# Radio-controlled tracked slope mower with a sickle bar

**Who and why**
- Road, river and landscape contractors mow steep banks on foot or with reach arms.
- They want to stand clear of the slope and cut cleanly, leaving wildlife and cuttings whole.
- We sell through dealers: 300 machines a year.

**Work**
- Slopes to 50 degrees in every heading
- Cutting width at least 1.5 m; stubble 60 mm or less
- The bar follows changes of 8 degrees in cross-fall
- The tool lifts clear of a 100 mm kerb
- Travel at 4.5 km/h or more
- Eight-hour days at up to 30 °C, in wet grass, dust and chaff; refuelling or recharging on site must not cost the crew more than a few minutes

**Size and mass**
- Carrier at most 1.2 m wide, for field gates
- At most 0.9 m high with the tool down, to pass under branches and rails
- At most 2.6 m long with the tool on, for small trailers
- At most 600 kg with the tool

**Must fit**
- The tool mount carries tools of up to 120 kg
- Tools connect by flat-face hydraulic couplings, ISO 16028, DN10
- Knife sections and guards at 76.2 mm pitch, which contractors already stock

**Control and safety**
- Radio control from 100 m
- Stops on the machine and at the operator; either still works after any single fault

**Cost**
- Build cost at most €16,000, with little money tied up in tooling

**The maker**
- A builder of municipal and farm machines. It cuts, forms, welds, machines, coats and assembles in house.
- Regular suppliers provide castings, forgings, mouldings, pressings, springs, rubber, heat treatment, hydraulics and electronics.

---

## What a 50-degree bank asks

I budget 505 kg with the tool. Straight up the bank, the tracks must pull 505 × 9.81 × sin 50° = 3.8 kN. A ten-tooth sprocket at 72 mm pitch has a pitch radius of 114.6 mm, so each side needs 217 Nm.

Tipping decides the layout. Engine, pumps and oil go low between the tracks, and the tracks stand well apart, inside the 1.2 m limit: 832 mm between centres, 1,012 mm overall. I estimate the centre of mass 252 mm above the ground and 237 mm ahead of the tracks' middle.

## Four choices that shape the machine

| Question | Chosen | Rejected | Why it loses |
|---|---|---|---|
| Power | 17 kW petrol engine, hydraulic drives | Battery | Eight hours at a mean 4 kW is 32 kWh. At 150 Wh/kg that is 213 kg, over a third of the mass limit |
| Track following the ground | Rocking roller pairs | Whole track frames rocking 10° | Their ends rise 432 × sin 10° = 75 mm; less than 50 mm is free over the tracks' inner edges |
| Knife drive | High crank, rock shaft and arm | Crank at knife height | A 38 mm throw plus pin and web needs about 58 mm of radius; the knife runs 53 mm above the ground |
| Body panels | Folded sheet | Pressed panels | Dies at an assumed €60,000 per hood, over 900 machines, add €67 to each hood |

## Pulling, and keeping the track on

Each track has its own 9 cc variable pump and a 200 cc wheel motor with a spring-applied brake. At the 600 kg limit the climb takes 600 × 9.81 × sin 50° × 0.1146 / 2 = 258 Nm a side, before any rolling resistance. A 160 cc motor, rated at 240 Nm, would fall 18 Nm short; this one is rated at 240 × 200 / 160 = 300 Nm, with 437 Nm for bumps and turns. At 117 rpm the track runs 0.72 m a turn, or 5.0 km/h.

In reverse the idler carries twice the track's pull: 2 × 300 / 0.1146 = 5.2 kN. A die spring behind the tensioner is held at 187 N/mm × 36 mm = 6.7 kN, so it stays still in normal work; pressed by only 30 mm, its 5.6 kN would be too near. It gives way by up to 14 mm when a stone enters.

Eight rollers, each on two sealed 6205 bearings, share the machine's weight with the idlers and sprockets. Their pairs rock 10 degrees each way.

## Holding a wide bar out front

Two 12.7 mm arms and a 50.8 mm box beam carry the tool. A 120 kg tool with its mass 0.88 m ahead of the pivot needs 1,040 Nm. Two rams of 40 mm bore and 20 mm rod, pulling at 229 mm, do that at about 24 bar; they are built for 180.

In work the lift floats and the bar rests on its shoes. The cutter head also rolls 10 degrees each way in a bronze-bushed sleeve. The knife motor sits on the rolling side, so its torque doesn't tilt the bar.

## Shaking a knife 1,500 times a minute

An 18 mm throw drives a 53 mm lever, and a 112 mm arm moves the knife: 112 × 18 / 53 = 38 mm each way, one pitch per stroke. At 750 rpm, 30 Nm gives 30 / 0.038 = 0.8 kN at mid-stroke. A 160 mm flywheel helps through thick stems.

A 4.8 kg knife shakes with 4.8 × 0.038 × 78.5² = 1.1 kN. A counterweight on the lever and a heavy side on the flywheel cancel about half. Full balance would add mass far ahead of the tracks. The bar is 12.7 mm thick to keep its own see-saw frequency, which I estimate at 17 Hz, above the knife's 12.5 Hz. Guards, knife and shoes may lower it to the knife's own: measure it with them on, and stiffen the bar if needed.

## Heat, oil and petrol on a tilt

Walls part the hot engine bay from two cool side pods. The left pod holds fuel and battery, the right one the coolers. A 225 mm fan draws outside air through a 400 × 190 mm oil cooler. The oil tank has a sump for its suction pipe, and a small pump returns the engine oil that gathers in the rocker covers. The fuel pick-up is weighted and follows the petrol. The engine's own oil supply at 50° isn't shown: its maker must confirm every heading, or change the sump.

## Pieces for 300 machines a year

The cost aim settles most processes: profiles that need no tool, with moulds or casting patterns only where shape demands them.

| Pieces | Material | Process | What it asks of the shape |
|---|---|---|---|
| Tub, track frames, skirts | S235 | Laser, brake, weld | Flat facets, inside radii to suit the gauge |
| Hoods, covers, lid | DC01, 1.9 mm | Laser, brake, powder | Open corners, no double curves |
| Lift arms, motor plates, doublers | S355, 12.7 mm | Laser, weld | Plain profiles |
| Sprockets | Wear steel, 19.05 mm | Laser | Separate turned hub |
| Idlers | Ductile iron | Cast, turned | Thin web; a solid steel blank would weigh 26 kg |
| Rollers, sprocket hubs | C45 | Turned | Round, with the hub's keyway broached |
| Crankshaft, rock shaft | 42CrMo4 | Turned, ground | Bearing seats, keyseats |
| Cutter bar | Wear steel, 12.7 mm | Laser, drilled | Flat |
| Knife sections | C45 | Laser, hardened, ground | Riveted singly, so one can be changed |
| Cowl, fuel tank | HDPE | Rotomoulded | Even 4 mm walls, rounded corners |

Engine, pumps, motors, rams, tracks, guards, bearings, radio and couplings are bought.

## Hoses, cables and stopping

Travel hoses run in wide loops. Three tool hoses arch over the lift in spiral guards. They use compact braid, because at full lift I expect the two large ones to bend on about 54 mm, where their limit is 50. That margin has to be measured at full lift, and the hoses rerouted if it fails. Cables leave the controller through glands and pass walls in grommets. The aerial stands outside the steel body.

Each stop channel has a button contact, a receiver contact and a relay. The two relays' contacts lie in series, so either takes power from ignition and valves; the pumps then centre and the brakes close.

## Building it and reaching into it

The chassis is welded and coated first. Then come rams and lift, idlers, bogies, motors and tracks. The oil tank goes in before the engine and pumps, which are joined on a bench and lowered as one. Pods, hoses and cables follow, then the tool, lid and hoods.

For service, the lid and hoods unscrew. With two screws out, the knife draws out sideways.

## Check against the brief

The model that follows doesn't yet have the track spikes, winch, height-knob switches and stronger beam asked for here, nor an angle for the tilt lock; all of them hold up its release.

- **Slope of 50°, across and uphill:** stable by estimate, as across the slope it tips at atan(503 / 252) = 63°, and uphill at atan(669 / 252) = 69°. Pull is to be tested: 300 Nm a side against 258 Nm at the 600 kg limit leaves 42 Nm for rolling resistance. **Missed for grip:** holding takes tan 50° = 1.19, and tracks manage about 0.9 on firm earth. They need steel spikes, and a winch rope from the top of the bank where these still slip in tests; the spikes' length and fixing, and the winch's pull and place, have to be worked out. The rope must never cross the knife, so a roped mower climbs in reverse and can't cut uphill: that heading is missed there, and the buyer has yet to be asked whether cutting downhill will do.
- **Slope of 50°, downhill:** stable by estimate with the bar floating. **Missed for grip**, which must be 1.19 here too, with the same spikes and rope to come. **Missed with the bar raised:** I estimate tipping at 37° with the bar just clear and 33° at full lift. The bar must stay down on steep descents, so from a set tilt the controller blocks lifting, and travel unless the lift floats. That tilt lies below 33° and has to be worked out with braking and a 120 kg tool. A floating lift can still hang on its height knobs, with the bar off the ground. Each knob needs a switch, so that from that tilt the mower travels only with both screwed right in; the switches' place and wiring have to be worked out.
- **Cutting width:** met, 1.75 m between outer guard fingers (least 1.5 m).
- **Stubble:** met, 53 mm (most 60).
- **Cross-fall:** met, 10° each way (least 8°).
- **Kerb:** met. The raised skid clears 209 mm (least 100); the outer shoe still clears 127 mm with the bar fully rolled.
- **Speed:** met, 5.0 km/h (least 4.5).
- **Carrier width:** met, 1,012 mm (most 1,200).
- **Height:** met, about 790 mm over the height knobs when screwed right out (most 900).
- **Length:** met, about 2,280 mm (most 2,600).
- **Mass:** to be weighed. I budget 505 kg, but the tool may come out heavier, for some 540 kg dry and 560 kg with oil and fuel. That leaves 600 − 560 = 40 kg for the winch, spikes and larger beam; if it is too little, the winch must stand at the top of the bank.
- **Tool of 120 kg:** met by the rams, **missed by the beam**. In its welds, on hard ground, I expect about 45 MPa of alternating stress, and a finite life. A crack could drop the tool, so the beam needs a larger section, to be worked out for endless life; it adds weight ahead of the tracks.
- **Couplings and knife pitch:** met, ISO 16028 DN10 and 76.2 mm. The two sections screwed to the knife head need a middle hole that stocked ones lack, so we must supply these.
- **Radio range:** met by the receiver's 150 m rating (least 100).
- **Stops after a single fault:** to be tested. The brakes' torque, not known yet, must exceed 258 Nm a side.
- **Eight-hour days, 30 °C, wet and chaff:** to be tested, oil temperature first. Petrol makes refuelling quick, at about 10 L a fill; hourly use has to be measured.
- **Volume:** met; no process here needs more than 300 a year.
- **Build cost:** not costed. Parts and labour have to be priced against €16,000, and the tooling too: two moulds and the idler's pattern. Folded panels, profile-cut plate and bought hydraulics serve it.

Two more points remain. About half the knife's shake stays in the head, whose welds have yet to be worked out for fatigue. And the controller runs the knife only with the lift floating and the engine at governed speed, so it can't trim higher than the height knobs hold the bar.

design.py (build123d, millimetres) builds the pieces and their assembly, and ends with product, the parts list, where each made piece names the folder of its shop programs. Its other words: bodies: what moves as one, the first standing still; joins: how the copies of a body hold; joints: a tree, each at 0 in the pose drawn; stops: copies that meet at the end of a range; loops: pins that close a linkage; couples: gears, screws, belts and cables; springs: their two ends; order: each copy with the way it comes from, and how far; show: about six seconds of the product at work; yearly: how many are made in a year; spec: the ratings, loads, sizes and flows of such a product; drives: what moves each axis; tools: tool points with their payload; harnesses: wires and cables with their ends, holds and runs, cut to length. Part 1 of 6:

FILE: design.py
"""Radio-controlled tracked slope mower with a sickle bar. x points forward, y to its left;"out" is a distance from its middle plane."""
import math
from collections import defaultdict
from contextlib import contextmanager
from functools import cache

from build123d import *


# Sheet and plate gauges, and the inside radius that each is bent to
THIN, SKIN, SHEET, WALL, PLATE, LUG, SLAB, HEAVY, PITMAN_T, THICK, INCH = 1.21, 1.9, 3.04, 4.76, 6.35, 7.94, 9.53, 12.7, 15.88, 19.05, 25.4
BEND_R = {THIN: 2, SKIN: 3, SHEET: 4, WALL: 6, PLATE: 8}
EDGE_BREAK = 0.3  # of cut edges that a hand meets: small pieces are tumbled, long flat plates chamfered, large blanks brushed before folding
BOX, BOX_WALL = 50.8, 3.175
CLEAR = {6: 6.6, 8: 9, 10: 11, 12: 13.5, 16: 16.5}
PITCH = {3: 0.5, 6: 1, 8: 1.25, 10: 1.5, 12: 1.75, 16: 2, 20: 2.5}
TAP_DRILL = {6: 5, 8: 6.8, 10: 8.5, 12: 10.2, 16: 14, 20: 17.5}
CLINCH_HOLE, STANDOFF_HOLE, WELD_NUT_HOLE, STUD_HOLE, COUNTERSINK = 8.7, 4.2, 10.7, {6: 8, 8: 9.5}, 22.4
PIN_D, AXLE_D, ROCK_D, CRANK_D = 19.96, 24.99, 30.01, 35.01  # 20 f8, 25 g6, 30 k5 and 35 k5
BUSH_D = 23  # H7 seat of a wrapped bush for a pin of 20
SIDES = (-1, 1)  # right, left

# Tracks: 180 x 72 x 34 links
TRACK_OUT, TRACK_W, TRACK_PITCH, TRACK_LINKS, TEETH = 416, 180, 72, 34, 10
WHEEL_R, CARCASS, LUG_H, HORN_H, TRACK_PHASE = 105, 18, 24, 20, 0.25
WHEEL_Z = WHEEL_R + CARCASS + LUG_H
WHEELBASE = (TRACK_LINKS - TEETH) * TRACK_PITCH / 2
SPROCKET_X = -465
IDLER_X = SPROCKET_X + WHEELBASE
FRAME_HALF, FRAME_LOW, FRAME_TOP, FRAME_REAR, FRAME_FRONT = 68, 70, 222, -335, 245
FRAME_OUT = FRAME_HALF + WALL
FRAME_WINDOWS = [(-200, 162, 52), (-29, 162, 52), (135, 162, 52), (300, 150, 52)]  # x, z, diameter
RAIL_SCREWS, RAIL_Z = [-315 + 185 * k for k in range(4)], 86
BOGIE_X, BOGIE_ARM, BOGIE_SWING, BOGIE_STOP = (-190, 115), 80, 10, 40
ROLLER_R, HUB_HALF, AXLE_HALF, SEAT_HALF = 55, 48, 50, 31
ROLLER_Z = LUG_H + CARCASS + ROLLER_R
TENSION_BACK, TENSION_ON, TENSIONER_Z, FORK_DEPTH, SLIDER_D = 40, 10, 170, 129, 24
HUB_PCD, HUB_BOLTS, MOTOR_PCD, MOTOR_PILOT, MOTOR_CLOCK = 96, 5, 140, 82.55, 70  # the motor's ports lean so far forward
MOTOR_OUT = TRACK_OUT - FRAME_OUT - HEAVY
SLIDER_L, SLIDER_HEAD, SLIDER_PLAY, HUB_KEY = 21, 34, 0.5, (10, 19.3)
TENSIONER_L = IDLER_X - FORK_DEPTH - BOGIE_X[1] - LUG / 2
TENSIONER_D, TENSIONER_TAIL, TENSIONER_THREAD = 50, 14, 24  # its tail slides in the front bulkhead
RECOIL, SPRING_FREE, SPRING_FITTED, SPRING_RATE, GUIDE_D = 14, 203, 167, 187, 20  # the idler gives way from 6.7 kN, and lands at 9.4
SPRING_X = BOGIE_X[1] + LUG / 2 - TENSIONER_TAIL - SPRING_FITTED
IDLER_HALF = [(WHEEL_R, 9), (WHEEL_R - 2, 11), (92, 11), (89, 5, 4), (38, 7, 8), (34, HUB_HALF)]  # radius and height, from rim to hub
HUB_BACK, HUB_FLANGE = -45, 14  # from the middle of the sprocket

# Chassis
TUB_OUT, TUB_LOW, TUB_REAR, TUB_NOTCH, REAR_X, TRAY_LOW = 202, 110, -390, 215, -600, 375
TUB_IN, FLOOR_Z, TRAY_Z = TUB_OUT - WALL, TUB_LOW + WALL, TRAY_LOW + SHEET
NOSE = [(372, FLOOR_Z + 1), (415, 280), (415, 395), (355, 435), (355, 480)]  # the front wall, x and z
CROSS_X, CROSS_Z, SEAT_Z = (-300, 205), 156, (110, 210)
TOP_TUBE, TOP_TUBE_D, TOP_TUBE_WALL = (384, 504), 33.7, 3.6
UPRIGHT_OUT = TUB_OUT + LUG
SKIRT_FRONT = 198
CAP_D = 26.5
EYE, EYE_OUT = (-645, 634), 226
SLOPE = 40  # of the coupler plate
COUPLER_Y, COUPLER_UP = (-96, -48, 0, 48, 96), 88
BRACKET_BOLTS = [(76, 36), (112, 36)]  # out, and up the slope
BROW_X, BROW_H, BROW_BOLT_Z, BROW_TAB = TOP_TUBE[0] + TOP_TUBE_D / 2, 36, 468, 15  # tab: half its width

# Hoods and lids
HOOD_OUT, HOOD_LOW, HOOD_REAR_LOW, HOOD_CREASE, HOOD_TOP, SHOULDER_OUT = 445, 345, 370, 570, 597, 340
HOOD_LEAN, HOOD_SWEEP, SHOULDER_R = 9, 30, 20
HOOD_REAR = REAR_X - SHEET - SKIN
HOOD_FRONT_SCREWS = [(310, 520), (310, 487), (300, 340), (296, 298)]  # out, z
HOOD_EDGE_SCREWS = [(246, 472), (258, 388)]
HOOD_REAR_SCREWS = [(284, 410), (284, 570)]
HOOD_PULL, PULL_HOLE = (-484, 432), 28
SLOT_W, SLOT_PITCH, SLOT_LEAN, LOUVRE_W, LOUVRE_PITCH = 10, 26, 27, 6, 11.5
LID_REAR, LID_Z, LID_STEP, RIDGE_X, RIDGE_Z, LID_FALL, LID_FRONT, SEAM_OUT = -615, 630, -335, -255, 682, 7.7, 275, 200
LID_KNOBS, LID_SCREWS = (-580, 135), (256, 110)  # x, out
COVER_SCREWS = [(-580, 225), (232, 245), (200, 300)]
FILLER, STOP_BUTTON = (-42, 274), (-500, 270)
COVER_VENTS = {-1: ((-45, -260), 10), 1: ((95, 260), 5)}  # middle, and columns of slots

# Lift
LIFT_PIVOT, RAM_PIN, RAM_LENGTH, RAM_LEAN, RAM_OUT = (285, 243), (522, 250), 330, 17, 166
TRUNNION = (RAM_PIN[0] - RAM_LENGTH * math.sin(math.radians(RAM_LEAN)), RAM_PIN[1] + RAM_LENGTH * math.cos(math.radians(RAM_LEAN)))
RAM_IN, RAM_ON = 58, 22  # stroke left each way
STOP_TRAVEL, STOP_THREAD, STOP_SEAT = 60, 20, -170  # of the height screw in the ram's cap, and the shoulder in the rod that its head catches
DAMPER_TOP, DAMPER_FOOT, DAMPER_OUT, DAMPER_EYE = (302, 509), (581, 200), 253, 20
DAMPER_LENGTH = math.dist(DAMPER_TOP, DAMPER_FOOT)
LONG_BOSS = DAMPER_OUT - DAMPER_EYE / 2 - UPRIGHT_OUT
LIFT_RANGE = (-5.5, 14)
ARM_IN, CHEEK_IN, RAM_LUG_OUT, CLIP_PLAY = 212, 133, 190, 0.8
SHORT_BOSS = DAMPER_OUT - DAMPER_EYE / 2 - ARM_IN - HEAVY
TOOL_X, TOOL_LOW, TOOL_TOP, BEAM_Z = 500, 120, 410, 160
BEAM_WALL = 6.35
TOOL_BOLTS = [(s * 112, z) for s in SIDES for z in (210, 280)]  # y, z

# Tool adapter and neck
ADAPTER_X, GUARD_X, CHANNEL_OUT, NECK_Z, ROLL = TOOL_X + PLATE, 842, 92, 320, 10
CHANNEL_TOP, ADAPTER_RIBS, ADAPTER_GUSSET_Z = 266, (642, 678), 245
SLEEVE_X, SLEEVE_L, SLEEVE_D, JOURNAL_D, ROLL_SCREW_X = GUARD_X + HEAVY, 120, 112, 75, 908
SPIGOT_D, SPIGOT_L, BUSH_SEATS, THRUST_T, END_PLAY = 100, 14, (38, SLEEVE_L - 22), 2, 0.3
SAE_PILOT, SAE_SPAN = 82.55, 106.4  # SAE J744 A, two bolts
FLANGE_X, FLANGE_RECESS, FLANGE_POCKET, KNIFE_FLANGE = SLEEVE_X - SPIGOT_L - THRUST_T - INCH, 3, 15, 16
NECK_REAR, NECK_BORE, TAIL_PCD, TAIL_THREAD = FLANGE_X + INCH - FLANGE_RECESS, 44.45, 60, 21
HEAD_X, NECK_PCD, NECK_BOLTS, NECK_FLANGE, NECK_SEAT = 1086, 108, 6, 11, 100
REGISTER_D, REGISTER_DEPTH, HEAD_BORE = 126, 3, 62  # the neck's seat in the head plate
HEAD_BACK = HEAD_X - REGISTER_DEPTH
HEAD_FRONT = HEAD_BACK + INCH
STAY_SCREWS, STAY_LOW, STAY_W, STAY_R = [(s * 9, 403) for s in SIDES], 388, 38.1, 25
LEG_Z, LEG_FALL, LEG_W, LEG_H, LEG_WALL = 162, 31, 76.2, 50.8, 6.35
STAND_OUT = LEG_W / 2 + LUG
HOOP_BOLTS, HOOP_W = [(x, 150) for x in (1268, 1298)], 40
SKID_BOSS, SKID_BOSS_L = (1160, 140), 25
SKID_IN = STAND_OUT + SKID_BOSS_L
SKID_SOLE, SKID_HEEL, SKID_BOLTS = (1120, 1285), (40, 30), [(1360, s * 51) for s in SIDES]  # heel: height and angle

# Knife drive: crank, pitman, and a rock shaft with a lever at each end
THROW, LEVER_L, ROCK_Z, KNIFE_PIN_Z = 18, 53, 200, 88
CRANK_BEARING_W, CRANK_TAIL, COUPLING_X, COUPLING_L, KEY = 17, 869, 829, 75, (22, 8, 4)  # key: length, width, depth of its seat
TAIL_KEY_X = (CRANK_TAIL + COUPLING_X + COUPLING_L) / 2
DISC_X, DISC_T, DISC_D, FLYWHEEL_D, CRANK_PIN_HOLE = 1114, 30, 74, 160, 24
BALANCE_PCD, BALANCE_D, BALANCE_PITCH, BALANCE_COUNT = 120, 25, 30, 5
WEIGHT_SIZE, WEIGHT_SEAT, WEIGHT_SPAN, WEIGHT_THREAD = (120, 50.8, 76.2), 42, 27, 17  # the counterweight stands on the rocker lever, so far over the rock shaft
PIN_COLLAR, PITMAN_BEARING_W, PITMAN_BORE, LEVER_BORE, LEVER_KEYWAY = 7, 14, 46.98, 29.97, 18.3
PITMAN_X = DISC_X + DISC_T + PIN_COLLAR
LEVER_X, ARM_X = PITMAN_X + PITMAN_BEARING_W + PIN_COLLAR, 1352
LEVER_RISE = math.degrees(math.asin(math.sqrt(LEVER_L ** 2 - THROW ** 2) / (NECK_Z - ROCK_Z)))  # at mid-stroke; both strokes then take equally long
PITMAN_L = (NECK_Z - ROCK_Z) * math.cos(math.radians(LEVER_RISE))
SEAL_T, TAPER_W, CUP_SEAT, CUP_BORE, LEVER_SHIM = 0.3, 17, 14, 54.97, 1
CUP_X = (LEVER_X + INCH + LEVER_SHIM + SEAL_T + TAPER_W, ARM_X - SEAL_T - TAPER_W)
HUB_X, STAND_HALF, NIPPLE_ON = sum(CUP_X) / 2, 42, 34
ROCK_KEY_X = (LEVER_X + 14, ARM_X + 12)
FORK_X, ROLLER_X, KNIFE_ROLLER = 1442, 1439, (15, 35, 19)

# Cowl: sections fan out from a point behind its lower corner; angle, reach and half width of each
COWL_FAN, COWL_ROOT, COWL_WALL, COWL_PAD = (1020, 130), (60, 102), 4, 2
COWL_ROWS = [(92, 440, 134), (87, 459, 134), (82, 469, 131), (77, 461, 123), (72, 432, 112), (66, 401, 103), (59, 386, 96), (51, 374, 90), (42, 367, 84),
             (33, 369, 79), (24, 381, 73), (16, 403, 68), (9, 434, 63), (2, 480, 57), (-5, 522, 51)]
COWL_CORNER, COWL_BACK, COWL_FALL = (1117, 229), 11, 17
COWL_SEATS = [(1170, 495), (1444, 186)]  # floors of the two screw recesses, which lie in one plane
COWL_OVAL, COWL_OVAL_SIZE, COWL_OVAL_DEPTH = (1262, 410), (156, 64), 0.7
COWL_BAND, COWL_BAND_LEAN, COWL_BAND_RISE, COWL_PIP = 12, 8.5, 1.3, 7
REST_FOOT, REST_TIP, REST_H = 38, 18, 32  # the tabs that its flanks lie on
REAR_REST, FRONT_REST = (90.5, 233), (HUB_X - STAND_HALF + WALL / 2, 206)  # out and z on the head plate; x and z on the stand

# Cutter bar: 3 inch pitch
BAR_REAR, BAR_FRONT, BAR_HALF, BAR_LOW = 1395, 1485, 940, 40
BAR_T = HEAVY  # stiff enough not to see-saw in time with the knife
BAR_TOP, FOOT_LOW = BAR_LOW + BAR_T, BAR_LOW - HEAVY
LEG_L = (LEG_Z - BAR_LOW) / math.sin(math.radians(LEG_FALL))
KNIFE_PITCH, SECTIONS, GUARDS, SECTION_T, SECTION_REAR, SECTION_L = 76.2, 23, 12, 2.66, 1475, 80
KNIFE_Z = BAR_TOP + 0.2
RIVET_X, RIVET_SPAN, RIVET_HOLE = 1495, 50.8, 5.2
SECTION_Y = [(k - (SECTIONS - 1) / 2) * KNIFE_PITCH for k in range(SECTIONS)]
RIVET_Y = [y + s * RIVET_SPAN / 2 for y in SECTION_Y for s in SIDES]
GUARD_Y = [(k - (GUARDS - 1) / 2) * 2 * KNIFE_PITCH for k in range(GUARDS)]
SECTION_OUTLINE = [(0, -38), (30, -38), (SECTION_L, -7), (SECTION_L, 7), (30, 38), (0, 38)]
SECTION_BEVEL, RIVET_SINK = 22, 9.3
KNIFE_HEAD_REAR, KNIFE_HEAD_HALF, KNIFE_SCREW_HOLE, GUIDE_OUT = FORK_X - 6, 140, 8.2, 115
KNIFE_SCREW_Y = [s * KNIFE_PITCH for s in SIDES]
GUARD_BOLT_X, BAR_BOLT_X, HOLD_SPAN = 1462, 1420, 40
SHIMS, SHIM_PACK = {"Thick shim": 0.76, "Thin shim": 0.3}, ["Thick shim", *["Thin shim"] * 3]  # changed to set each running gap in steps of 0.15
PACK_T, GUIDE_SET = sum(SHIMS[shim] for shim in SHIM_PACK), (-4, 1)  # the guides' slots let them go 4 toward the knife and 1 away
GUARD_BOLTS = [(GUARD_BOLT_X, y + s * KNIFE_PITCH / 2) for y in GUARD_Y for s in SIDES]
HOLD_Y = [s * y for s in SIDES for y in (305, 610, 838)]
FOOT_BOLT_Y, GUIDE_BOLT_Y = [-35, 35], [s * GUIDE_OUT + k * HOLD_SPAN / 2 for s in SIDES for k in SIDES]
SHOE_OUT, SHOE_X, BARREL_D, BARREL_L, SHOE_TAB = 700, 1362, 31, 90, 12
BARREL_Z = BAR_TOP + PLATE + BARREL_D / 2

# Engine, hydraulics and electrics
PTO_X, MOUNT_H, CRANK_H, BELL_L, ENGINE_PCD = -176, 50, 132, 118, 165.1  # bolt circle to SAE J609
BELL_FLANGE, BELL_R, PUMP_THREAD, JAW_HUB, JAW_GAP, JAW_START = 12, 94, 19, 35, 20, 21
ENGINE_Z = FLOOR_Z + MOUNT_H + CRANK_H
ENGINE_FEET = [(x, s * 125) for x in (PTO_X + 40, PTO_X + 200) for s in SIDES]
PUMP_FOOT_X, PUMP_POST_H = -355, 74
BLOWER_X, INTAKE_D, INTAKE_SEAL, SNORKEL_Z, SNORKEL_D = 287, 236, 13, 269, 50
SHIELD_Y, SHIELD_FRONT, DIVIDER_X, SEAL_GAP = TUB_OUT - SKIN, {-1: 148, 1: 284}, -275, 6  # the walls between the engine bay and the pods
DUCT_X, DUCT_LOW, DUCT_STEP = -520, 413, (-102, 536)  # the cool duct round the controller steps over the tail pipe
DUCT_FLOOR, DUCT_SCREWS = {-1: DUCT_STEP[1], 1: DUCT_LOW}, {-1: [(DUCT_X + 16, 580)], 1: [(DUCT_X + 16, z) for z in (470, 580)]}
MUFFLER_X, MUFFLER_R, MUFFLER_HALF, MUFFLER_GAP, MUFFLER_SCREWS = -72, 55, 165, 10, (-80, 80)
BAFFLE_X = PTO_X + BLOWER_X + INTAKE_SEAL - 4
BAFFLE_SCREWS = [(BAFFLE_X + 16, z) for z in (430, 580)]
BAY_WINDOWS = [(x, 332) for x in (-530, -230, -90)]
PUMP_FOOT = Vector(PUMP_FOOT_X - PTO_X + BELL_L, 0, PUMP_POST_H - CRANK_H)
MOUNT_BOLTS = [*ENGINE_FEET, (PUMP_FOOT_X, 0)]
EXHAUST = (-145, 500)  # y, z
MUFFLER = Vector(MUFFLER_X, 0, EXHAUST[1] - ENGINE_Z)
OIL_X, OIL_HALF, OIL_LOW, OIL_SUMP, OIL_EAR = (185, 405), 168, CROSS_Z + BOX / 2 + 1, 140, 232
OIL_FLOOR = [(OIL_X[0], OIL_LOW), (238, OIL_LOW), (285, OIL_SUMP), (368, OIL_SUMP), (OIL_X[1], 280), (OIL_X[1], TRAY_Z)]
OIL_TOP = TRAY_Z + WALL
OIL_DRAIN_X, OIL_BAFFLE_Y, LEAK_PORT, SUCTION_PORT = 335, -45, (215, 252), (142, 204)
SUCTION_D, SUCTION_WALL, SUCTION_PATH, SUCTION_STUB, SUCTION_SKEW = 28.575, 1.6, (64, 60, 55, 75), 11, 15  # path: straight, radius, angle, end
OIL_BOLT_OUT = 184
OIL_BOLTS = [(x, s * OIL_BOLT_OUT) for x in (197, 220) for s in SIDES]
LEDGE_X, LEDGE_BOLTS = (326, 386), [(340, s * OIL_BOLT_OUT) for s in SIDES]  # the tank's front ears
VALVE_X, VALVE_H, VALVE_STUB, PIPE_X = 302, 76, 18, 280
VALVE_BOLTS = [(VALVE_X, s * 128) for s in SIDES]
PIPE_D, PIPE_WALL, PIPE_R, PIPE_THREAD, COUPLER_TAIL = 12.7, 1.6, 30, 10, 27
FITTING_D, FITTING_PITCH, PIPE_ENTRY = 19.05, INCH / 16, 7.7  # SAE J514 flareless for 1/2 inch tube: 3/4-16 UNF, and the depth of the tube's stop
OIL_PORTS = {"filter": (218, -110, 44), "filler": (218, 0, 36)}  # x, y, hole
FUEL_X, FUEL_OUT, FUEL_H, FUEL_WALL, FUEL_NECK, FUEL_NECK_TOP = (-230, 125), (224, 402), 193, 4, 50, 680
FUEL_STRAPS, STRAP_W, STRAP_FOOT, STRAP_SEAT = (323, 357), 25, 20, 6
LINER_L, LINER_T, LINER_GAP = 100, 6, 4
BATTERY, BATTERY_SIZE = (-400, 318), (175, 166, 125)
COOLER, COOLER_SIZE, PLENUM_X, PLENUM_TOP = (-52, -348), (400, 45, 190), (-250, 118), 618
PLENUM_FEET = [(x + s * 16, y) for s, x in zip(SIDES, PLENUM_X) for y in (-224, -290)]
LUBE_COOLER, LUBE_COOLER_SIZE = (-150, -303), (140, 35, 160)  # in the plenum, behind the hydraulic cooler
SCAVENGE, RECEIVER, AERIAL, TILT = (-366, -352), (-520, -315), (-400, -235), (-557, 312)
FAN_HUB, FAN_D, FAN_SCREWS = (-5, 498), 225, [(u * 95, v * 95) for u in SIDES for v in SIDES]
BOARD, BOARD_SIZE, BOARD_T, BOARD_LIFT = (50, 542), (200, 110), 1.6, 12  # y and z of its middle
BOARD_HOLES = [(u, v) for u in (-94, 0, 94) for v in (-26, 49)]
SOCKET_PEGS = {"fan": (0, 6.6), "receiver": (2.35, 4.6), "scavenge": (0, 6.6), "pump": (4.2, 6.6), "engine": (6.3, 6.6), "valves": (8.4, 6.6), "tilt": (0, 4.6), "stop": (2.35, 4.6),
               "supply": (0, 8.6)}  # half their span, and their distance from the board's edge
CASE, CASE_GAP, GASKET_T = (118, -118, 61, 48), 3, 5  # half width, bottom and top about the board's middle, and depth
CASE_STUDS, GLAND_PITCH, GLAND_LIFT, GLAND_BORES = [(s * 70, -40) for s in SIDES], 25, 22, {"Cable gland": 9, "Small gland": 6.6}
CASE_SCREWS = [(BOARD[0] + s * (CASE[0] + 20), BOARD[1] + v) for s in SIDES for v in (-90, 35)]
FUSE_BOX, FUSE_SPAN = (252, 480), 116
FUSE_SCREWS = [(FUSE_BOX[0], FUSE_BOX[1] + s * FUSE_SPAN / 2) for s in SIDES]
HOOD_NUTS = [(s * out, z) for s in SIDES for out, z in HOOD_REAR_SCREWS]
UNIT_FEET = {"cooler": (COOLER, COOLER_SIZE[0] / 2 + 14), "lube cooler": (LUBE_COOLER, LUBE_COOLER_SIZE[0] / 2 + 14), "scavenge": (SCAVENGE, 66), "receiver": (RECEIVER, 56), "tilt": (TILT, 28),
             "battery": (BATTERY, BATTERY_SIZE[0] / 2 + STRAP_FOOT), **{f"fuel {y}": ((sum(FUEL_X) / 2, y), (FUEL_X[1] - FUEL_X[0]) / 2 + STRAP_FOOT) for y in FUEL_STRAPS}}
TRAY_SCREWS = {unit: [(x + s * half, y) for s in SIDES] for unit, ((x, y), half) in UNIT_FEET.items()}

X, Y, Z = Vector(1, 0, 0), Vector(0, 1, 0), Vector(0, 0, 1)
CUT = Mode.SUBTRACT

# Small fittings
FOOT_T, PORT_SCREWS, FUEL_TAP, CLIP_D, CLIP_REACH = 4, 33, (45, 280), 9, 14
FUEL_HOLES = [(FILLER, 40), (FUEL_TAP, 36)]
PICK_UP, WELL_D, WELL_DEPTH, SPILL_TIE = (-150, FUEL_TAP[1]), 104, 48, (270, 278)
TAIL_PIPE_X, TAIL_PIPE_D, TAIL_PIPE_WALL, TAIL_PIPE_PATH = -365, 31.75, 1.6, (227, 65, 35, 50)  # path: straight, radius, angle, end
LAGGING, LAGGING_T = (32, TAIL_PIPE_PATH[0]), 6  # from and to, along the tail pipe
MUFFLER_BOSSES = [(MUFFLER + Vector(0, y, s * (MUFFLER_R + MUFFLER_GAP)), Z * -s) for s in SIDES for y in MUFFLER_SCREWS]
CLIPS = {"fan clip": (-370, -TUB_OUT, 446), **{f"clip {k + 1}": (-440 + 140 * k, TUB_IN, 273) for k in range(4)}}
HOSE_TIES, LEAD_TIES = {"upper tie": (-40, 252), "lower tie": (-40, 208)}, {"rear tie": (-420, 320), "front tie": (-320, 320)}
TRAY_NUTS = sum(TRAY_SCREWS.values(), OIL_BOLTS + PLENUM_FEET)
PLUG_RISE, PLUG_R, PLUG_TURN, FERRULE_L = 112, 24, 60, 34
PLUG_WAY = Z.rotate(Axis.Y, PLUG_TURN)
PLUG_END = Vector(PLUG_R, 0, PLUG_RISE) - X.rotate(Axis.Y, PLUG_TURN) * PLUG_R + PLUG_WAY * FERRULE_L

# Hose unions, sockets and terminals of the bought units, each in its unit's frame: place and way out
PORTS = {
    "engine": {"oil out": ((-3, -80, 76), -X), "oil in": ((87, -140, 5), -X), "oil back": ((38, -113, 55), Vector(-2, -1, 0).normalized()), "fuel": ((245, 150, 190), Vector(-2, 1, 8).normalized()),
               **{f"head {s}": ((40 + 10 * s, s * 170, 106), -Z) for s in SIDES}},
    "pump": {**{f"{line} {s}": ((x, s * y, 88), X) for s in SIDES for line, x, y in (("a", -126, 149), ("b", -162, 176))},
             "suction": ((2, 104, -47), Vector(6, 3, -2).normalized()), "leak": ((-79, 84, 22), Vector(4, 1, 0).normalized()),
             "tool": ((-15, -82, -40), Vector(6, -3, -2).normalized()), "lift": ((-52, -84, 26), Vector(3, -1, 0).normalized()), "brake -1": ((-272, -49, -15), -Y), "brake 1": ((-272, 49, -15), Y)},
    "travel": {"a": ((56, 0, -181.5), X), "b": ((56, 0, -154.5), X), "brake": ((56, 0, -206), X)},
    "ram": {"top": ((-35, 0, 42), -X), "rod": ((-38, 0, 0), -X)},
    "knife": {"a": ((-36, -22, 144), Z.rotate(Axis.Y, 30)), "b": ((-36, 22, 144), Z.rotate(Axis.Y, 30)), "drain": ((-24, 59, 100), Y)},
    "valves": {"tool": ((2, -184, 8), Vector(-3, 0, -4).normalized()), "lift": ((-42, -184, 14), Vector(-1, 0, -2).normalized()), "return": ((-48, -52, 60), -X),
               **{f"{line} {s}": ((x, s * 129, 64), Y * s) for s in SIDES for line, x in (("top", -24), ("rod", 24))}},
    "plug": {"out": (PLUG_END, PLUG_WAY)},
    "fuel": {"out": ((0, -30, 14), -Y), "in": ((0, 0, -20), -Z)},
    "pick-up": {"out": ((16, 0, 9), X)},
    "filter": {"in": ((-20, -35, 45), X.rotate(Axis.Z, 240))},
    "suction": {"out": ((-14, 0, 0), -X)},
    "leak": {"in": ((-26, 15, 0), -X)},
    "cooler": {name: ((190, 31, z), Y.rotate(Axis.Z, -35)) for name, z in (("in", 150), ("out", 50))},
    "lube cooler": {"in": ((-55, 31, 20), Y), "out": ((-27, 31, 20), Y)},
    "scavenge": {"in -1": ((38, 41, 30), Y), "out": ((11, 41, 30), Y), "in 1": ((-16, 41, 30), Y)},
    "well": {"drain": ((WELL_D / 2 + 16, 0, 7 - WELL_DEPTH), X)},
}
PUMP_ELBOWS = {**{f"{line} {s}": (x, s * 36, 20) for s in SIDES for line, x in (("a", -160), ("b", -196))},
               "suction": (-45, 36, -30), "leak": (-112, 36, 22), "tool": (-45, -36, -30), "lift": (-85, -36, 26)}
VALVE_ELBOWS = {"tool": (22, -110, 35), "lift": (-26, -110, 42)}
SOCKETS = {"engine": ((-7, 82, 82), -X), "pump": ((-118, 0, 79), Z), "valves": ((-52, 72, 30), -X), "fan": ((-48, 0, 57), -X), "scavenge": ((-39, 44, 32), Y),
           "receiver": ((-30, 59, 20), Y), "tilt": ((0, -37, 17), -Y)}
AERIAL_SOCKET, AERIAL_TAIL = Vector(55, -22, 30), 14
STARTER_STUD, EARTH_STUD, CHASSIS_STUD, POD_STUD = Vector(115, 134, 27), Vector(45, 112, -30), Vector(-365, 125, FLOOR_Z), Vector(-450, TUB_OUT, 550)
EARTH_COLLAR = 5
BATTERY_POSTS, FUSE_STUDS = [Vector(s * 62, -62, BATTERY_SIZE[2] + 6) for s in SIDES], [Vector(51, 0, z) for z in (31, 0, -31)]

# Grommets: bore, hole and sheet; and for each wall what passes it, with its grommet and its place on that wall
GROMMETS = {"Small grommet": (6.5, 11, SKIN), "Grommet": (10.2, 16, SKIN), "Hose grommet": (12.3, 19, SKIN), "Tray grommet": (13.5, 19, SHEET), "Tub grommet": (13.5, 19, WALL)}
POD_HOSES = {f"{unit} {name}": (UNIT_FEET[unit][0][0] + at[0], TRAY_Z + at[2]) for unit in ("lube cooler", "scavenge") for name, (at, _) in PORTS[unit].items()}
PASSES = {
    "Heat shield": {"fuel": ("Grommet", (FUEL_TAP[0], TRAY_Z + FUEL_H + 14)), "supply": ("Grommet", (-512, 395)), "stop": ("Small grommet", (-536, 395)), "tilt": ("Small grommet", (TILT[0], 395))},
    "Fan wall": {"receiver": ("Grommet", (-550, 398)), "scavenge": ("Small grommet", (-529, 398)), "fan": ("Grommet", (-508, 404)), **{name: ("Hose grommet", at) for name, at in POD_HOSES.items()}},
    "Air baffle": {"valves": ("Grommet", (178, 290))},
    "Plenum": {"plenum": ("Grommet", (-240, 485))},
    "Left tray": {"starter": ("Tray grommet", (-533, 268)), "well": ("Tray grommet", (212, FILLER[1]))},
    "Tub": {"engine": ("Tub grommet", (-160, 314))},
}

CONNECTIONS = {  # the controller's socket, its place along the board's lower edge, and the net and current of each pin
    "fan": ("J6", -88, [("FAN", 7), ("GND", 7), ("FAN_SPEED", 0.01), ("FAN_REVERSE", 0.01)]),
    "receiver": ("J2", -68, [("LOGIC", 0.3), ("GND", 0.3), ("CAN_H", 0.05), ("CAN_L", 0.05), ("STOP_A", 0.06), ("RELAY_A", 0.06), ("STOP_B", 0.06), ("RELAY_B", 0.06)]),
    "scavenge": ("J7", -48, [("OIL", 3), ("OIL_PUMP", 3)]),
    "pump": ("J3", -28, [("GND", 3.6), ("BRAKE", 1.2), ("LEFT_AHEAD", 1.2), ("LEFT_BACK", 1.2), ("RIGHT_AHEAD", 1.2), ("RIGHT_BACK", 1.2)]),
    "engine": ("J5", -2, [("COILS", 0.8), ("GND", 1.1), ("START", 0.3), ("THROTTLE", 0.01), ("OIL_PRESSURE", 0.01), ("SPEED", 0.01)]),
    "valves": ("J4", 26, [("GND", 3.6), ("GND", 0.01), ("AUX", 1.2), ("RAISE", 1.2), ("LOWER", 1.2), ("FLOAT", 1.2), ("TOOL", 1.2), ("OIL_HEAT", 0.01)]),
    "tilt": ("J8", 50, [("+5V", 0.02), ("GND", 0.02), ("TILT_X", 0.01), ("TILT_Y", 0.01)]),
    "stop": ("J9", 68, [("LOGIC", 0.06), ("STOP_A", 0.06), ("LOGIC", 0.06), ("STOP_B", 0.06)]),
    "supply": ("J1", 88, [("+12V", 17), ("GND", 17)]),
}


# ---------------------------------------------------------------- features

def sin(angle):
    return math.sin(math.radians(angle))


def cos(angle):
    return math.cos(math.radians(angle))


def tan(angle):
    return math.tan(math.radians(angle))


def spot(xz, y=0):
    return Vector(xz[0], y, xz[1])


def circle_of(diameter, count, start=0):
    return [(diameter / 2 * cos(start + 360 * k / count), diameter / 2 * sin(start + 360 * k / count)) for k in range(count)]


def both_sides(half):
    """An outline from its half on +u."""
    return [*half, *[(-p[0], *p[1:]) for p in reversed(half)]]


def profile(corners, holes=(), slots=(), on=Plane.XY):
    """A sketch: corners (u, v, radius if rounded), holes (u, v, diameter) and slots (from, to, width)."""
    with BuildSketch(on) as sketch:
        points = [c[:2] for c in corners]
        clockwise = sum(a[0] * b[1] - b[0] * a[1] for a, b in zip(points, points[1:] + points[:1])) < 0
        Polygon(*(points[::-1] if clockwise else points), align=None)
        for u, v, radius in (c for c in corners if len(c) > 2):
            fillet(sketch.vertices().sort_by_distance((u, v, 0))[0], radius)
        for diameter in {h[2] for h in holes}:
            with Locations(*[h[:2] for h in holes if h[2] == diameter]):
                Circle(diameter / 2, mode=CUT)
        for a, b, width in slots:
            SlotCenterPoint(((a[0] + b[0]) / 2, (a[1] + b[1]) / 2), b, width, mode=CUT)
    return sketch.sketch


def rectangle(u0, u1, v0, v1, *radius):
    return [(u0, v0, *radius), (u1, v0, *radius), (u1, v1, *radius), (u0, v1, *radius)]


def two_eyes(end, radii, bores):
    """A sketch of a lever: one eye at the origin, one at the end, and their tangents."""
    lean = math.degrees(math.acos((radii[0] - radii[1]) / end.length))
    right, left = (end.normalized().rotate(Axis.Z, s * lean) for s in SIDES)
    with BuildSketch() as sketch:
        Polygon(right * radii[0], end + right * radii[1], end + left * radii[1], left * radii[0], align=None)
        for at, radius, bore in zip((Vector(), end), radii, bores):
            with Locations(at):
                Circle(radius)
                Circle(bore / 2, mode=CUT)
    return sketch.sketch


def turned(corners, at=(0, 0, 0), along=Z, mode=Mode.ADD):
    """Revolves corners (radius, height) about an axis."""
    across = Plane(at, z_dir=along).x_dir
    revolve(profile(corners, on=Plane(at, x_dir=across, z_dir=across.cross(Vector(along)))), Axis(at, along), mode=mode)


def rod(at, along, diameter, length, mode=Mode.ADD):
    add(Solid.make_cylinder(diameter / 2, length, Plane(at, z_dir=along)), mode=mode)


def block(x0, x1, y0, y1, z0, z1, radius=0, mode=Mode.ADD):
    box = Solid.make_box(x1 - x0, y1 - y0, z1 - z0, Plane((x0, y0, z0)))
    add(box.fillet(radius, box.edges()) if radius else box, mode=mode)


def hexagon(flats, on=Plane.XY):
    return profile(circle_of(flats / cos(30), 6), on=on)


def pierce(points, normal, diameter, depth=7):
    """Holes through a wall, square to it."""
    add([Solid.make_cylinder(diameter / 2, 2 * depth, Plane(Vector(p) - normal * depth, z_dir=normal)) for p in points], mode=CUT)


def tapped(at, along, size, depth):
    """A blind thread, drilled three pitches deeper."""
    r, floor = TAP_DRILL[size] / 2, depth + 3 * PITCH[size]
    turned([(0, 0), (size / 2, 0), (size / 2, depth), (r, depth), (r, floor), (0, floor + r / tan(59))], at, along, CUT)


def drilled(at, along, diameter, depth):
    turned([(0, 0), (diameter / 2, 0), (diameter / 2, depth - diameter / 2 / tan(59)), (0, depth)], at, along, CUT)


def keyseat(radius, z):
    """On the +x side of a shaft along z, DIN 6885."""
    with BuildSketch(Plane.YZ.offset(radius - KEY[2])) as seat:
        with Locations((0, z)):
            SlotOverall(*KEY[:2], rotation=90)
    extrude(seat.sketch, amount=KEY[2] + 1, mode=CUT)


def fold(thickness, outward, *facets, radius=None, wide=()):
    """Sheet metal behind flat facets, the first of which faces outward. Each facet bends off the first one that shares an edge with it; other shared edges are seams.
    wide: facets that bend on a radius of their own, whose bend ends on the slant."""
    radii = [dict(wide).get(k, radius or BEND_R[thickness]) for k in range(len(facets))]
    facets = [[Vector(p) for p in facet] for facet in facets]
    edges = lambda f: list(zip(f, f[1:] + f[:1]))
    normal = lambda f: sum((a.cross(b) for a, b in edges(f)), Vector()).normalized()
    if normal(facets[0]).dot(outward) < 0:
        facets[0].reverse()
    meetings = []
    for k, facet in enumerate(facets):
        if any(edge in edges(other) for other in facets[:k] for edge in edges(facet)):
            facet.reverse()
        shared = [(j, k, a, b) for j in range(k) for a, b in edges(facets[j]) if (b, a) in edges(facet)]
        meetings += [(*meeting, i == 0) for i, meeting in enumerate(shared)]
    normals, faces, bends = [normal(f) for f in facets], [Face(Wire.make_polygon(f)) for f in facets], []
    for j, k, a, b, bent in meetings:
        along, angle = (b - a).normalized(), normals[j].get_angle(normals[k])
        convex = normals[j].cross(normals[k]).dot(along) > 0
        setback = (radii[k] + thickness * convex) * tan(angle / 2) if bent else thickness * tan(angle / 2) + 0.3
        for i, way in ((j, along), (k, -along)):
            inward = normals[i].cross(way)
            faces[i] = faces[i].split(Plane(a + inward * setback, z_dir=inward)).face()
        if bent:
            bends.append((j, k, a, along, angle, convex, setback))
    solids = [Solid.extrude(face, n * -thickness) for face, n in zip(faces, normals)]
    for j, k, a, along, angle, convex, setback in bends:
        spans = [[(Vector(v) - a).dot(along) for v in faces[i].vertices() if abs((Vector(v) - a).cross(along).length - setback) < 1e-4] for i in (j, k)]
        reach = (min(map(min, spans)), max(map(max, spans))) if k in wide else (max(map(min, spans)), min(map(max, spans)))
        near, far = a + normals[j].cross(along) * setback, a - normals[k].cross(along) * setback
        p, q = (near + along * s for s in reach)
        section = Face(Wire.make_polygon([p, q, q - normals[j] * thickness, p - normals[j] * thickness]))
        bend = Solid.revolve(section, angle, Axis(p - normals[j] * (radii[k] + thickness), along) if convex else Axis(p + normals[j] * radii[k], -along))
        for end, s in ((min, 1), (max, -1)) * (k in wide):
            p, q = (edge + along * (end(span) + s * relief * thickness) for edge, span, relief in zip((near, far), spans, (0.5, 4.5)))
            square = (q - p).cross(normals[j] + normals[k])
            bend = bend.split(Plane(p, z_dir=square * math.copysign(1, s * square.dot(along))))
        solids.append(bend)
    add(solids)


def strip(line, y0, y1):
    """Facets of one width along a line of (x, z)."""
    return [[spot(a, y0), spot(b, y0), spot(b, y1), spot(a, y1)] for a, b in zip(line, line[1:])]


def grommet_holes(wall):
    return [(*at, GROMMETS[grommet][1]) for grommet, at in PASSES[wall].values()]


def hollow_section(width, height, on, wall=BOX_WALL):
    with BuildSketch(on) as section:
        RectangleRounded(width, height, 2 * wall)
        RectangleRounded(width - 2 * wall, height - 2 * wall, wall, mode=CUT)
    return section.sketch


# ---------------------------------------------------------------- outer faces that several pieces follow

def hood_out(z):
    return HOOD_OUT - (z - HOOD_LOW) * tan(HOOD_LEAN)


def hood_front(out, z, side, proud=0):
    return Vector(272 - (out - 226) * tan(HOOD_SWEEP) + proud / cos(HOOD_SWEEP), side * out, z)


def front_normal(side):
    return Vector(cos(HOOD_SWEEP), side * sin(HOOD_SWEEP), 0)


def on_lid(x, y, under=0):
    return Vector(x, y, LID_Z - under if x <= LID_STEP else RIDGE_Z - (x - RIDGE_X) * tan(LID_FALL) - under / cos(LID_FALL))


def lid_normal(x):
    return Z if x <= LID_STEP else Vector(sin(LID_FALL), 0, cos(LID_FALL))


def under_lid(rear, front, under):
    return [(x, on_lid(x, 0, under).Z) for x in (rear, LID_STEP, RIDGE_X, front)]


SLOPE_NORMAL, UP_SLOPE = Vector(sin(SLOPE), 0, cos(SLOPE)), Vector(-cos(SLOPE), 0, sin(SLOPE))
BAFFLE_TOP = on_lid(BAFFLE_X + 4, 0, SEAL_GAP).Z
DOWN_COWL = (spot(COWL_SEATS[1]) - spot(COWL_SEATS[0])).normalized()
COWL_NORMAL = DOWN_COWL.cross(Y)
STAY_ROOT, STAY_SEATS = Vector(HEAD_BACK - HEAVY / 2, 0, STAY_LOW), [spot(seat) - COWL_NORMAL * (COWL_WALL + COWL_PAD) for seat in COWL_SEATS]


def on_slope(up, y, proud=0):
    """A place on the coupler plate, from where it lies on the top tube."""
    return spot(TOP_TUBE, y) + SLOPE_NORMAL * (TOP_TUBE_D / 2 + WALL + proud) + UP_SLOPE * up


# ---------------------------------------------------------------- hoods, lids and cowl

def make_hood(side):
    flank = lambda x, z: Vector(x, side * hood_out(z), z)
    front = lambda out, z: hood_front(out, z, side)
    rear = lambda out, z: Vector(HOOD_REAR + max(out - SHOULDER_OUT, 0), side * out, z)
    low_front, top_front = (front(hood_out(z), z) for z in (HOOD_LOW, HOOD_CREASE))
    low_rear, top_rear = (rear(hood_out(z), z) for z in (HOOD_REAR_LOW, HOOD_CREASE))
    in_front, in_rear, heel = front(SHOULDER_OUT, HOOD_TOP), rear(SHOULDER_OUT, HOOD_TOP), rear(SHOULDER_OUT, HOOD_REAR_LOW)
    with BuildPart() as hood:
        fold(SKIN, Y * side,
             [low_front, top_front, top_rear, low_rear],
             [top_front, in_front, in_rear, top_rear],
             [low_front, top_front, in_front, *[front(*p) for p in [(216, HOOD_TOP), (216, 450), (235, 386), (285, 352), (285, 260), (308, 260), (328, 325)]]],
             [low_rear, top_rear, in_rear, heel],
             [heel, in_rear, rear(268, HOOD_TOP), rear(268, HOOD_REAR_LOW)],
             [low_front, low_rear, low_rear + Vector(22, -side * 24, 22 * (low_front - low_rear).Z / (low_front - low_rear).X), low_front - Y * side * 24], radius=5, wide={1: SHOULDER_R})
        flank_plane = Plane(low_front, x_dir=X, z_dir=(0, side * cos(HOOD_LEAN), sin(HOOD_LEAN)))
        front_plane = Plane(low_front, z_dir=front_normal(side))
        vents = [(flank(x + k * SLOT_PITCH, low), flank(x + k * SLOT_PITCH + (top - low) * tan(SLOT_LEAN), top))
                 for x, low, top, count in [(-490, 504, 545, 24), (-455, 392, 475, 7), (-65, 376, 470, 7)] for k in range(count)]
        louvres = [(front(hood_out(z) - 22, z), front(335 + (z - 360) * 0.17, z)) for z in (360 + k * LOUVRE_PITCH for k in range(18))]
        for plane, slots, width in ((flank_plane, vents, SLOT_W), (front_plane, louvres, LOUVRE_W)):
            with BuildSketch(plane):
                for a, b in slots:
                    SlotCenterPoint(*[tuple(plane.to_local_coords(p))[:2] for p in ((a + b) / 2, b)], width)
            extrude(amount=-SKIN, mode=CUT)
        pierce([flank(*HOOD_PULL)], flank_plane.z_dir, PULL_HOLE)
        pierce([front(*p) for p in HOOD_FRONT_SCREWS + HOOD_EDGE_SCREWS], front_normal(side), 7.5)
        pierce([rear(*p) for p in HOOD_REAR_SCREWS], X, 7.5)
    return hood.part


def make_right_hood():
    return make_hood(-1)


def make_left_hood():
    return make_hood(1)


def make_hood_pull():
    with BuildPart() as pull:
        extrude(profile(rectangle(-22, 22, -27, 27, 8)), amount=9)
        fillet(pull.edges().group_by(Axis.Z)[-1], 3)
        turned([(0, 0), (PULL_HOLE / 2 - 0.1, 0), (PULL_HOLE / 2 - 0.1, -SKIN), (PULL_HOLE / 2 + 0.4, -SKIN), (PULL_HOLE / 2 - 1, -9), (0, -9)])
        rod((0, 0, -7.5), Z, PULL_HOLE - 4, 20, CUT)
    return pull.part


def make_side_cover(side):
    edge_out = lambda z: 348 - (z - HOOD_TOP) * tan(15)
    edge = lambda x, z: Vector(x, side * edge_out(z), z)
    lip = lambda out, z: hood_front(out, z, side, 4)
    seam = side * (SEAM_OUT + 1.5)
    corner = edge(200, LID_Z)
    for _ in range(9):  # where top, flank and lip meet
        x = lip(edge_out(corner.Z), 0).X
        corner = edge(x, on_lid(x, 0).Z)
    ridge, step, tail = edge(RIDGE_X, RIDGE_Z), edge(LID_STEP, LID_Z), edge(LID_REAR, LID_Z)
    lip_end, low = on_lid(lip(232, 0).X, side * 232), HOOD_TOP + 2
    toe = lip(edge_out(low), low)
    with BuildPart() as cover:
        fold(SKIN, Z,
             [on_lid(RIDGE_X, seam), on_lid(lip_end.X, seam), lip_end, corner, ridge],
             [on_lid(RIDGE_X, seam), ridge, step, on_lid(LID_STEP, seam)],
             [on_lid(LID_STEP, seam), step, tail, on_lid(LID_REAR, seam)],
             [ridge, corner, toe, edge(LID_STEP + 0.6, low), edge(LID_STEP + 0.6, LID_Z - 1), step],
             [step, tail, edge(LID_REAR, low), edge(LID_STEP, low)],
             [corner, lip_end, lip(232, low), toe])
        for x, out in COVER_SCREWS:
            pierce([on_lid(x, side * out)], lid_normal(x), 7.5)
        middle, columns = COVER_VENTS[side]
        with BuildSketch(Plane(on_lid(*middle), x_dir=lid_normal(0).cross(-Y), z_dir=lid_normal(0))):
            with GridLocations(30, 11, columns, 8):
                SlotOverall(24, 5)
        extrude(amount=-SKIN, mode=CUT)
        if side < 0:
            pierce([on_lid(*AERIAL)], Z, 16.2)
        else:
            pierce([on_lid(*FILLER)], lid_normal(0), 84)
            pierce([on_lid(*STOP_BUTTON)], Z, 22.3)  # 22 mm control unit, IEC 60947-5-1
    return cover.part


def make_right_cover():
    return make_side_cover(-1)

def make_left_cover():
    return make_side_cover(1)


def make_lid():
    line = under_lid(LID_REAR, LID_FRONT, 0)
    step, ridge = (spot(p) for p in line[1:3])
    with BuildPart() as lid:
        fold(SKIN, -X, *strip([(LID_REAR, HOOD_TOP), *line], 1.5 - SEAM_OUT, SEAM_OUT - 1.5))
        for x, out in (LID_KNOBS, LID_SCREWS):
            pierce([on_lid(x, s * out) for s in SIDES], lid_normal(x), 7.5)
        with BuildSketch(Plane((step + ridge) / 2, x_dir=ridge - step, z_dir=(ridge - step).cross(Y))):  # hot air outlet behind the ridge
            with GridLocations(0, 13, 1, 28):
                SlotOverall(66, 8)
        extrude(amount=-SKIN, mode=CUT)
    return lid.part


@cache
def cowl_loft(inset=0):
    """The cowl's outer body, or the room that lies inset behind its skin."""
    skin = cowl_loft().faces().sort_by(SortBy.AREA)[-1] if inset else None
    sections, (root, root_half) = [], COWL_ROOT
    for angle, reach, half in COWL_ROWS:
        ray, across, crown = Vector(cos(angle), 0, sin(angle)), Vector(-sin(angle), 0, cos(angle)), 58
        flank = [(root + (reach - crown - root) * f, root_half + (half - root_half) * f) for f in (0, 0.3, 0.55, 0.75, 0.9)]
        arch = [(reach - crown + crown * sin(t) ** 0.8, half * cos(t) ** 0.7) for t in (0, 15, 30, 45, 60, 76)]
        points = [spot(COWL_FAN) + ray * r + Y * y for r, y in [*flank, *arch, (reach, 0), *[(r, -y) for r, y in reversed(flank + arch)]]]
        if inset:
            normals = [skin.normal_at(p) for p in points]
            normals = [(n - across * n.dot(across)) * math.copysign(1, normals[0].Y) for n in normals]
            points = [p - n * (inset / n.length ** 2) for p, n in zip(points, normals)]
        steps = [0, 3, 5.6, 7.8, 9.5, *range(11, 24), 24.5, 26.2, 28.4, 31, 34]
        sections.append(Wire([Edge.make_spline(points, parameters=steps), Edge.make_line(points[-1], points[0])]))
    return Solid.make_loft(sections)


def cowl_rims(beyond):
    return [Plane(spot(COWL_CORNER) - normal * beyond, z_dir=normal) for normal in (Vector(cos(COWL_BACK), 0, sin(COWL_BACK)), Vector(sin(COWL_FALL), 0, cos(COWL_FALL)))]


def cowl_body(inset=0, beyond=0):
    """The loft with its recesses, cut off so far beyond the cowl's back and lower edges."""
    with BuildPart() as body:
        add(cowl_loft(inset))
        band = Plane(spot(COWL_CORNER) + X * (COWL_BAND - inset * 0.85), z_dir=(cos(COWL_BAND_LEAN), 0, sin(COWL_BAND_LEAN)))
        add(cowl_loft(inset - COWL_BAND_RISE).split(band, Keep.BOTTOM))  # raised band along the back edge
        for rim in cowl_rims(beyond):
            split(bisect_by=rim)
        for seat in COWL_SEATS:
            floor = 14 + inset * tan(25)
            turned([(0, -inset), (floor, -inset, 4 + inset), (floor + 40 * tan(40), 40 - inset), (0, 40 - inset)], spot(seat), COWL_NORMAL, CUT)
        r = 15 + inset  # long recess in the spine
        turned([(0, -r), (r, -r, r - 1), (r, 62 + r, r - 1), (0, 62 + r)], (1341, 0, 328), (cos(50), 0, -sin(50)), CUT)
        with BuildSketch(Plane(spot(COWL_OVAL), x_dir=DOWN_COWL, z_dir=COWL_NORMAL)):  # shallow oval panel above it
            Ellipse(*(size / 2 + inset / 2 for size in COWL_OVAL_SIZE))
        add(extrude(amount=30, both=True, mode=Mode.PRIVATE) - Pos(COWL_NORMAL * -COWL_OVAL_DEPTH) * cowl_loft(inset), mode=CUT)
        if not inset:  # pip in the middle of the panel
            middle, _ = cowl_loft().faces().sort_by(SortBy.AREA)[-1].closest_points(spot(COWL_OVAL))
            turned([(0, -2), (COWL_PIP / 2 + 1, -2), (COWL_PIP / 2 - 1, 0.5), (0, 0.5)], middle, COWL_NORMAL)
    return body.part


def make_cowl():
    outside, room = cowl_body(), cowl_body(COWL_WALL, 5)
    with BuildPart() as cowl:
        add(outside)
        add(room, mode=CUT)
        pierce([spot(seat) for seat in COWL_SEATS], COWL_NORMAL, CLEAR[8])
    return cowl.part


# ---------------------------------------------------------------- chassis

def make_tub():
    wall = [(TUB_REAR, TUB_LOW), (NOSE[0][0] + 6, TUB_LOW), (421, 280), (421, 398), (361, 438), (361, 456), (285, 456), (285, TRAY_LOW), (REAR_X, TRAY_LOW),
            (REAR_X, TUB_NOTCH + 8), (REAR_X + 8, TUB_NOTCH), (TUB_REAR, TUB_NOTCH)]
    with BuildPart() as tub:
        fold(WALL, -Z, *strip(wall[:2], -TUB_OUT, TUB_OUT), *[[spot(p, s * TUB_OUT) for p in wall] for s in SIDES])
        with BuildSketch(Plane.XZ):
            with Locations(*[(x, CROSS_Z) for x in CROSS_X]):
                RectangleRounded(BOX + 0.3, BOX + 0.3, 2 * BOX_WALL)
            with Locations(*HOSE_TIES.values(), *LEAD_TIES.values()), GridLocations(0, 15, 1, 2):
                SlotOverall(12, 5)
            with Locations(LIFT_PIVOT):
                Circle(CLEAR[16] / 2)
            with Locations(*BAY_WINDOWS):  # hot air leaves here for the slots of the skirts
                RectangleRounded(100, 56, 20)
        extrude(amount=TUB_OUT, both=True, mode=CUT)
        pierce([(*p, TUB_LOW) for p in MOUNT_BOLTS], Z, CLEAR[10])
        pierce([p for p in CLIPS.values() if p[1] > 0], Y, 6)
        for x, z, diameter in grommet_holes("Tub"):
            pierce([(x, TUB_OUT, z)], Y, diameter)
        pierce([(-70, 0, TUB_LOW), (OIL_DRAIN_X, 0, TUB_LOW)], Z, 50)  # drains
    return tub.part


def make_front_wall():
    with BuildPart() as wall:
        half, toe = TUB_IN - 0.03, spot(NOSE[0])
        relief = toe + (spot(NOSE[1]) - toe).normalized() * 7  # clears the bends of the tub
        foot = [spot(NOSE[1], -half), relief - Y * half, toe - Y * (half - 7), toe + Y * (half - 7), relief + Y * half, spot(NOSE[1], half)]
        fold(SHEET, X, foot, *strip(NOSE[1:], -half, half))
    return wall.part


def make_rear_wall():
    x, deck, top = REAR_X - SHEET, TUB_NOTCH - SHEET, LID_Z - SKIN
    with BuildPart() as wall:
        fold(SHEET, -X, [(x, y, z) for y, z in both_sides([(TUB_OUT, deck), (TUB_OUT, 235), (300, 255), (300, top)])],
             *strip([(x, deck), (TUB_REAR - SHEET, deck), (TUB_REAR - SHEET, TUB_LOW)], -TUB_OUT, TUB_OUT), *strip([(x, top), (x + 42, top)], -300, 300))
        pierce([(x, *p) for p in HOOD_NUTS + CASE_SCREWS + FUSE_SCREWS], X, CLINCH_HOLE)
        pierce([(at, s * out, top) for s in SIDES for at, out in (LID_KNOBS, COVER_SCREWS[0])], Z, CLINCH_HOLE)
        pierce([(x, BOARD[0] + u, BOARD[1] + v) for u, v in CASE_STUDS], X, STUD_HOLE[6])
        pierce([(x, *EXHAUST)], X, 50)
        pierce([(x, *FUSE_BOX)], X, 34)  # isolator key
        with BuildSketch(Plane.YZ.offset(TUB_REAR - SHEET)):  # travel hoses
            with Locations(*[(s * 151, 173) for s in SIDES]):
                RectangleRounded(84, 40, 14)
        with BuildSketch(Plane.YZ.offset(x)):  # hot air outlet
            with Locations((0, 315)), GridLocations(18, 0, 21, 1):
                SlotOverall(150, 11, rotation=90)
        extrude(amount=SHEET, mode=CUT)
    return wall.part


def make_tray(side):
    front = lambda out: (hood_front(out, 0, 1, -SKIN - SHEET).X, side * out)
    ledge = [(OIL_X[0], side * TUB_IN), (OIL_X[0], side * (OIL_HALF + 3)), (OIL_EAR, side * (OIL_HALF + 3)), (OIL_EAR, side * TUB_IN)]
    outline = [(REAR_X, side * TUB_IN), *ledge, (255, side * TUB_IN), front(245), front(412), (-520, side * 412), (REAR_X, side * 332)]
    nuts = [(x, y, CLINCH_HOLE) for x, y in TRAY_NUTS if y * side > 0]
    drains = [((x, 385), (x + 40, 385), 10) for x in range(DIVIDER_X + 15, FUEL_X[1], 90)]  # under the fuel tank, outside the skirt
    with BuildPart() as tray:
        extrude(profile(outline, nuts + grommet_holes("Left tray"), drains) if side > 0 else profile(outline, nuts), amount=SHEET)
    return tray.part


def make_right_tray():
    return make_tray(-1)


def make_left_tray():
    return make_tray(1)


def make_skirt():
    root, knee, top = (TUB_OUT + 0.8, 236), (298, 258), (340, TRAY_LOW - 1.1)
    half = (SKIRT_FRONT - REAR_X) / 2
    rise = Vector(0, top[0] - knee[0], top[1] - knee[1]).normalized()
    with BuildPart() as skirt:
        fold(SHEET, -Z, *[[(-half, *a), (half, *a), (half, *b), (-half, *b)] for a, b in ((root, knee), (knee, top))])
        with BuildSketch(Plane(Vector(0, *knee) + rise * 45, x_dir=X, z_dir=X.cross(rise))):
            with GridLocations(75, 18, 10, 3):
                SlotOverall(55, 7)
        extrude(amount=SHEET, mode=CUT)
    return skirt.part


def make_pod_bracket(side):
    face = lambda out, z: hood_front(out, z, side, -SKIN)
    inner, outer = (face(out, 0) for out in (UPRIGHT_OUT + 1.6, 326))
    top = [on_lid(p.X, p.Y, SKIN) for p in (inner, outer, outer - front_normal(side) * 38, inner - X * 44)]
    with BuildPart() as bracket:
        fold(SHEET, X, [*top[:2], face(326, 330), face(302, 262), face(240, 262), face(UPRIGHT_OUT + 1.6, 345)], top)
        pierce([hood_front(*p, side) for p in HOOD_FRONT_SCREWS + HOOD_EDGE_SCREWS], front_normal(side), CLINCH_HOLE)
        pierce([on_lid(x, side * out) for x, out in COVER_SCREWS[1:]], lid_normal(0), CLINCH_HOLE)
        if side > 0:
            pierce([hood_front(SPILL_TIE[0] + s * 7, SPILL_TIE[1], side) for s in SIDES], front_normal(side), 6)
    return bracket.part


def make_right_pod_bracket():
    return make_pod_bracket(-1)


def make_left_pod_bracket():
    return make_pod_bracket(1)


def make_bay_wall(side, holes):
    front, top = SHIELD_FRONT[side], LID_Z - SEAL_GAP
    outline = [(front, TRAY_Z), (REAR_X, TRAY_Z), (REAR_X, top - 5), *under_lid(REAR_X + 5, front, SEAL_GAP)]
    nuts = [(*p, CLINCH_HOLE) for p in BAFFLE_SCREWS + DUCT_SCREWS[side]]
    with BuildPart() as wall:  # its window opens into the controller's duct
        extrude(profile(outline, holes + nuts, on=Plane.XZ), amount=SKIN / 2, both=True)
        extrude(profile(rectangle(REAR_X + 7, DUCT_X - 6, DUCT_FLOOR[side] + 6, top - 16, 8), on=Plane.XZ), amount=SKIN, both=True, mode=CUT)
    return wall.part


def make_heat_shield():
    """Walls fuel tank and battery off from the engine bay and from the blower's air."""
    return make_bay_wall(1, grommet_holes("Heat shield"))


FAN_WALL_NUTS = [CLIPS["fan clip"][::2], *[(FAN_HUB[0] + u, FAN_HUB[1] + v) for u, v in FAN_SCREWS]]


def make_fan_wall():
    """Keeps the engine bay's air from the coolers and the receiver."""
    return make_bay_wall(-1, [(*FAN_HUB, FAN_D), *[(*p, CLINCH_HOLE) for p in FAN_WALL_NUTS], *grommet_holes("Fan wall")])


def make_tank_divider():
    flank = [(hood_out(z) - 5, z) for z in (TRAY_Z, HOOD_CREASE - 4)]
    outline = [(TUB_OUT, TRAY_Z), *flank, (SHOULDER_OUT - 3, HOOD_TOP - 4), (SHOULDER_OUT - 3, 618), (323, 663), (TUB_OUT + 5, 663), (TUB_OUT + 5, 651), (TUB_OUT, 646)]
    with BuildPart() as divider:  # between fuel tank and battery
        extrude(profile(outline, on=Plane.YZ), amount=SKIN)
    return divider.part


def make_plenum():
    inner, knee, outer, core = -TUB_OUT - 0.5, -256, COOLER[1] + COOLER_SIZE[1] / 2 + 0.5, TRAY_Z + COOLER_SIZE[2]
    roof = [(inner, PLENUM_TOP), (knee, PLENUM_TOP), (outer, core)]
    end = [*roof, (outer, TRAY_Z + SKIN), (inner, TRAY_Z + SKIN)]
    with BuildPart() as plenum:  # spreads the fan's suction over the whole hydraulic cooler
        fold(SKIN, Z, *[[(PLENUM_X[0], *a), (PLENUM_X[1], *a), (PLENUM_X[1], *b), (PLENUM_X[0], *b)] for a, b in zip(roof, roof[1:])], *[[(x, *p) for p in end] for x in PLENUM_X],
             *[facet for s, x in zip(SIDES, PLENUM_X) for facet in strip([(x, TRAY_Z + SKIN), (x + s * 27, TRAY_Z + SKIN)], inner, outer)])
        pierce([(*p, TRAY_Z) for p in PLENUM_FEET], Z, CLEAR[6])
        for y, z, diameter in grommet_holes("Plenum"):
            pierce([(PLENUM_X[0], y, z)], X, diameter)
    return plenum.part
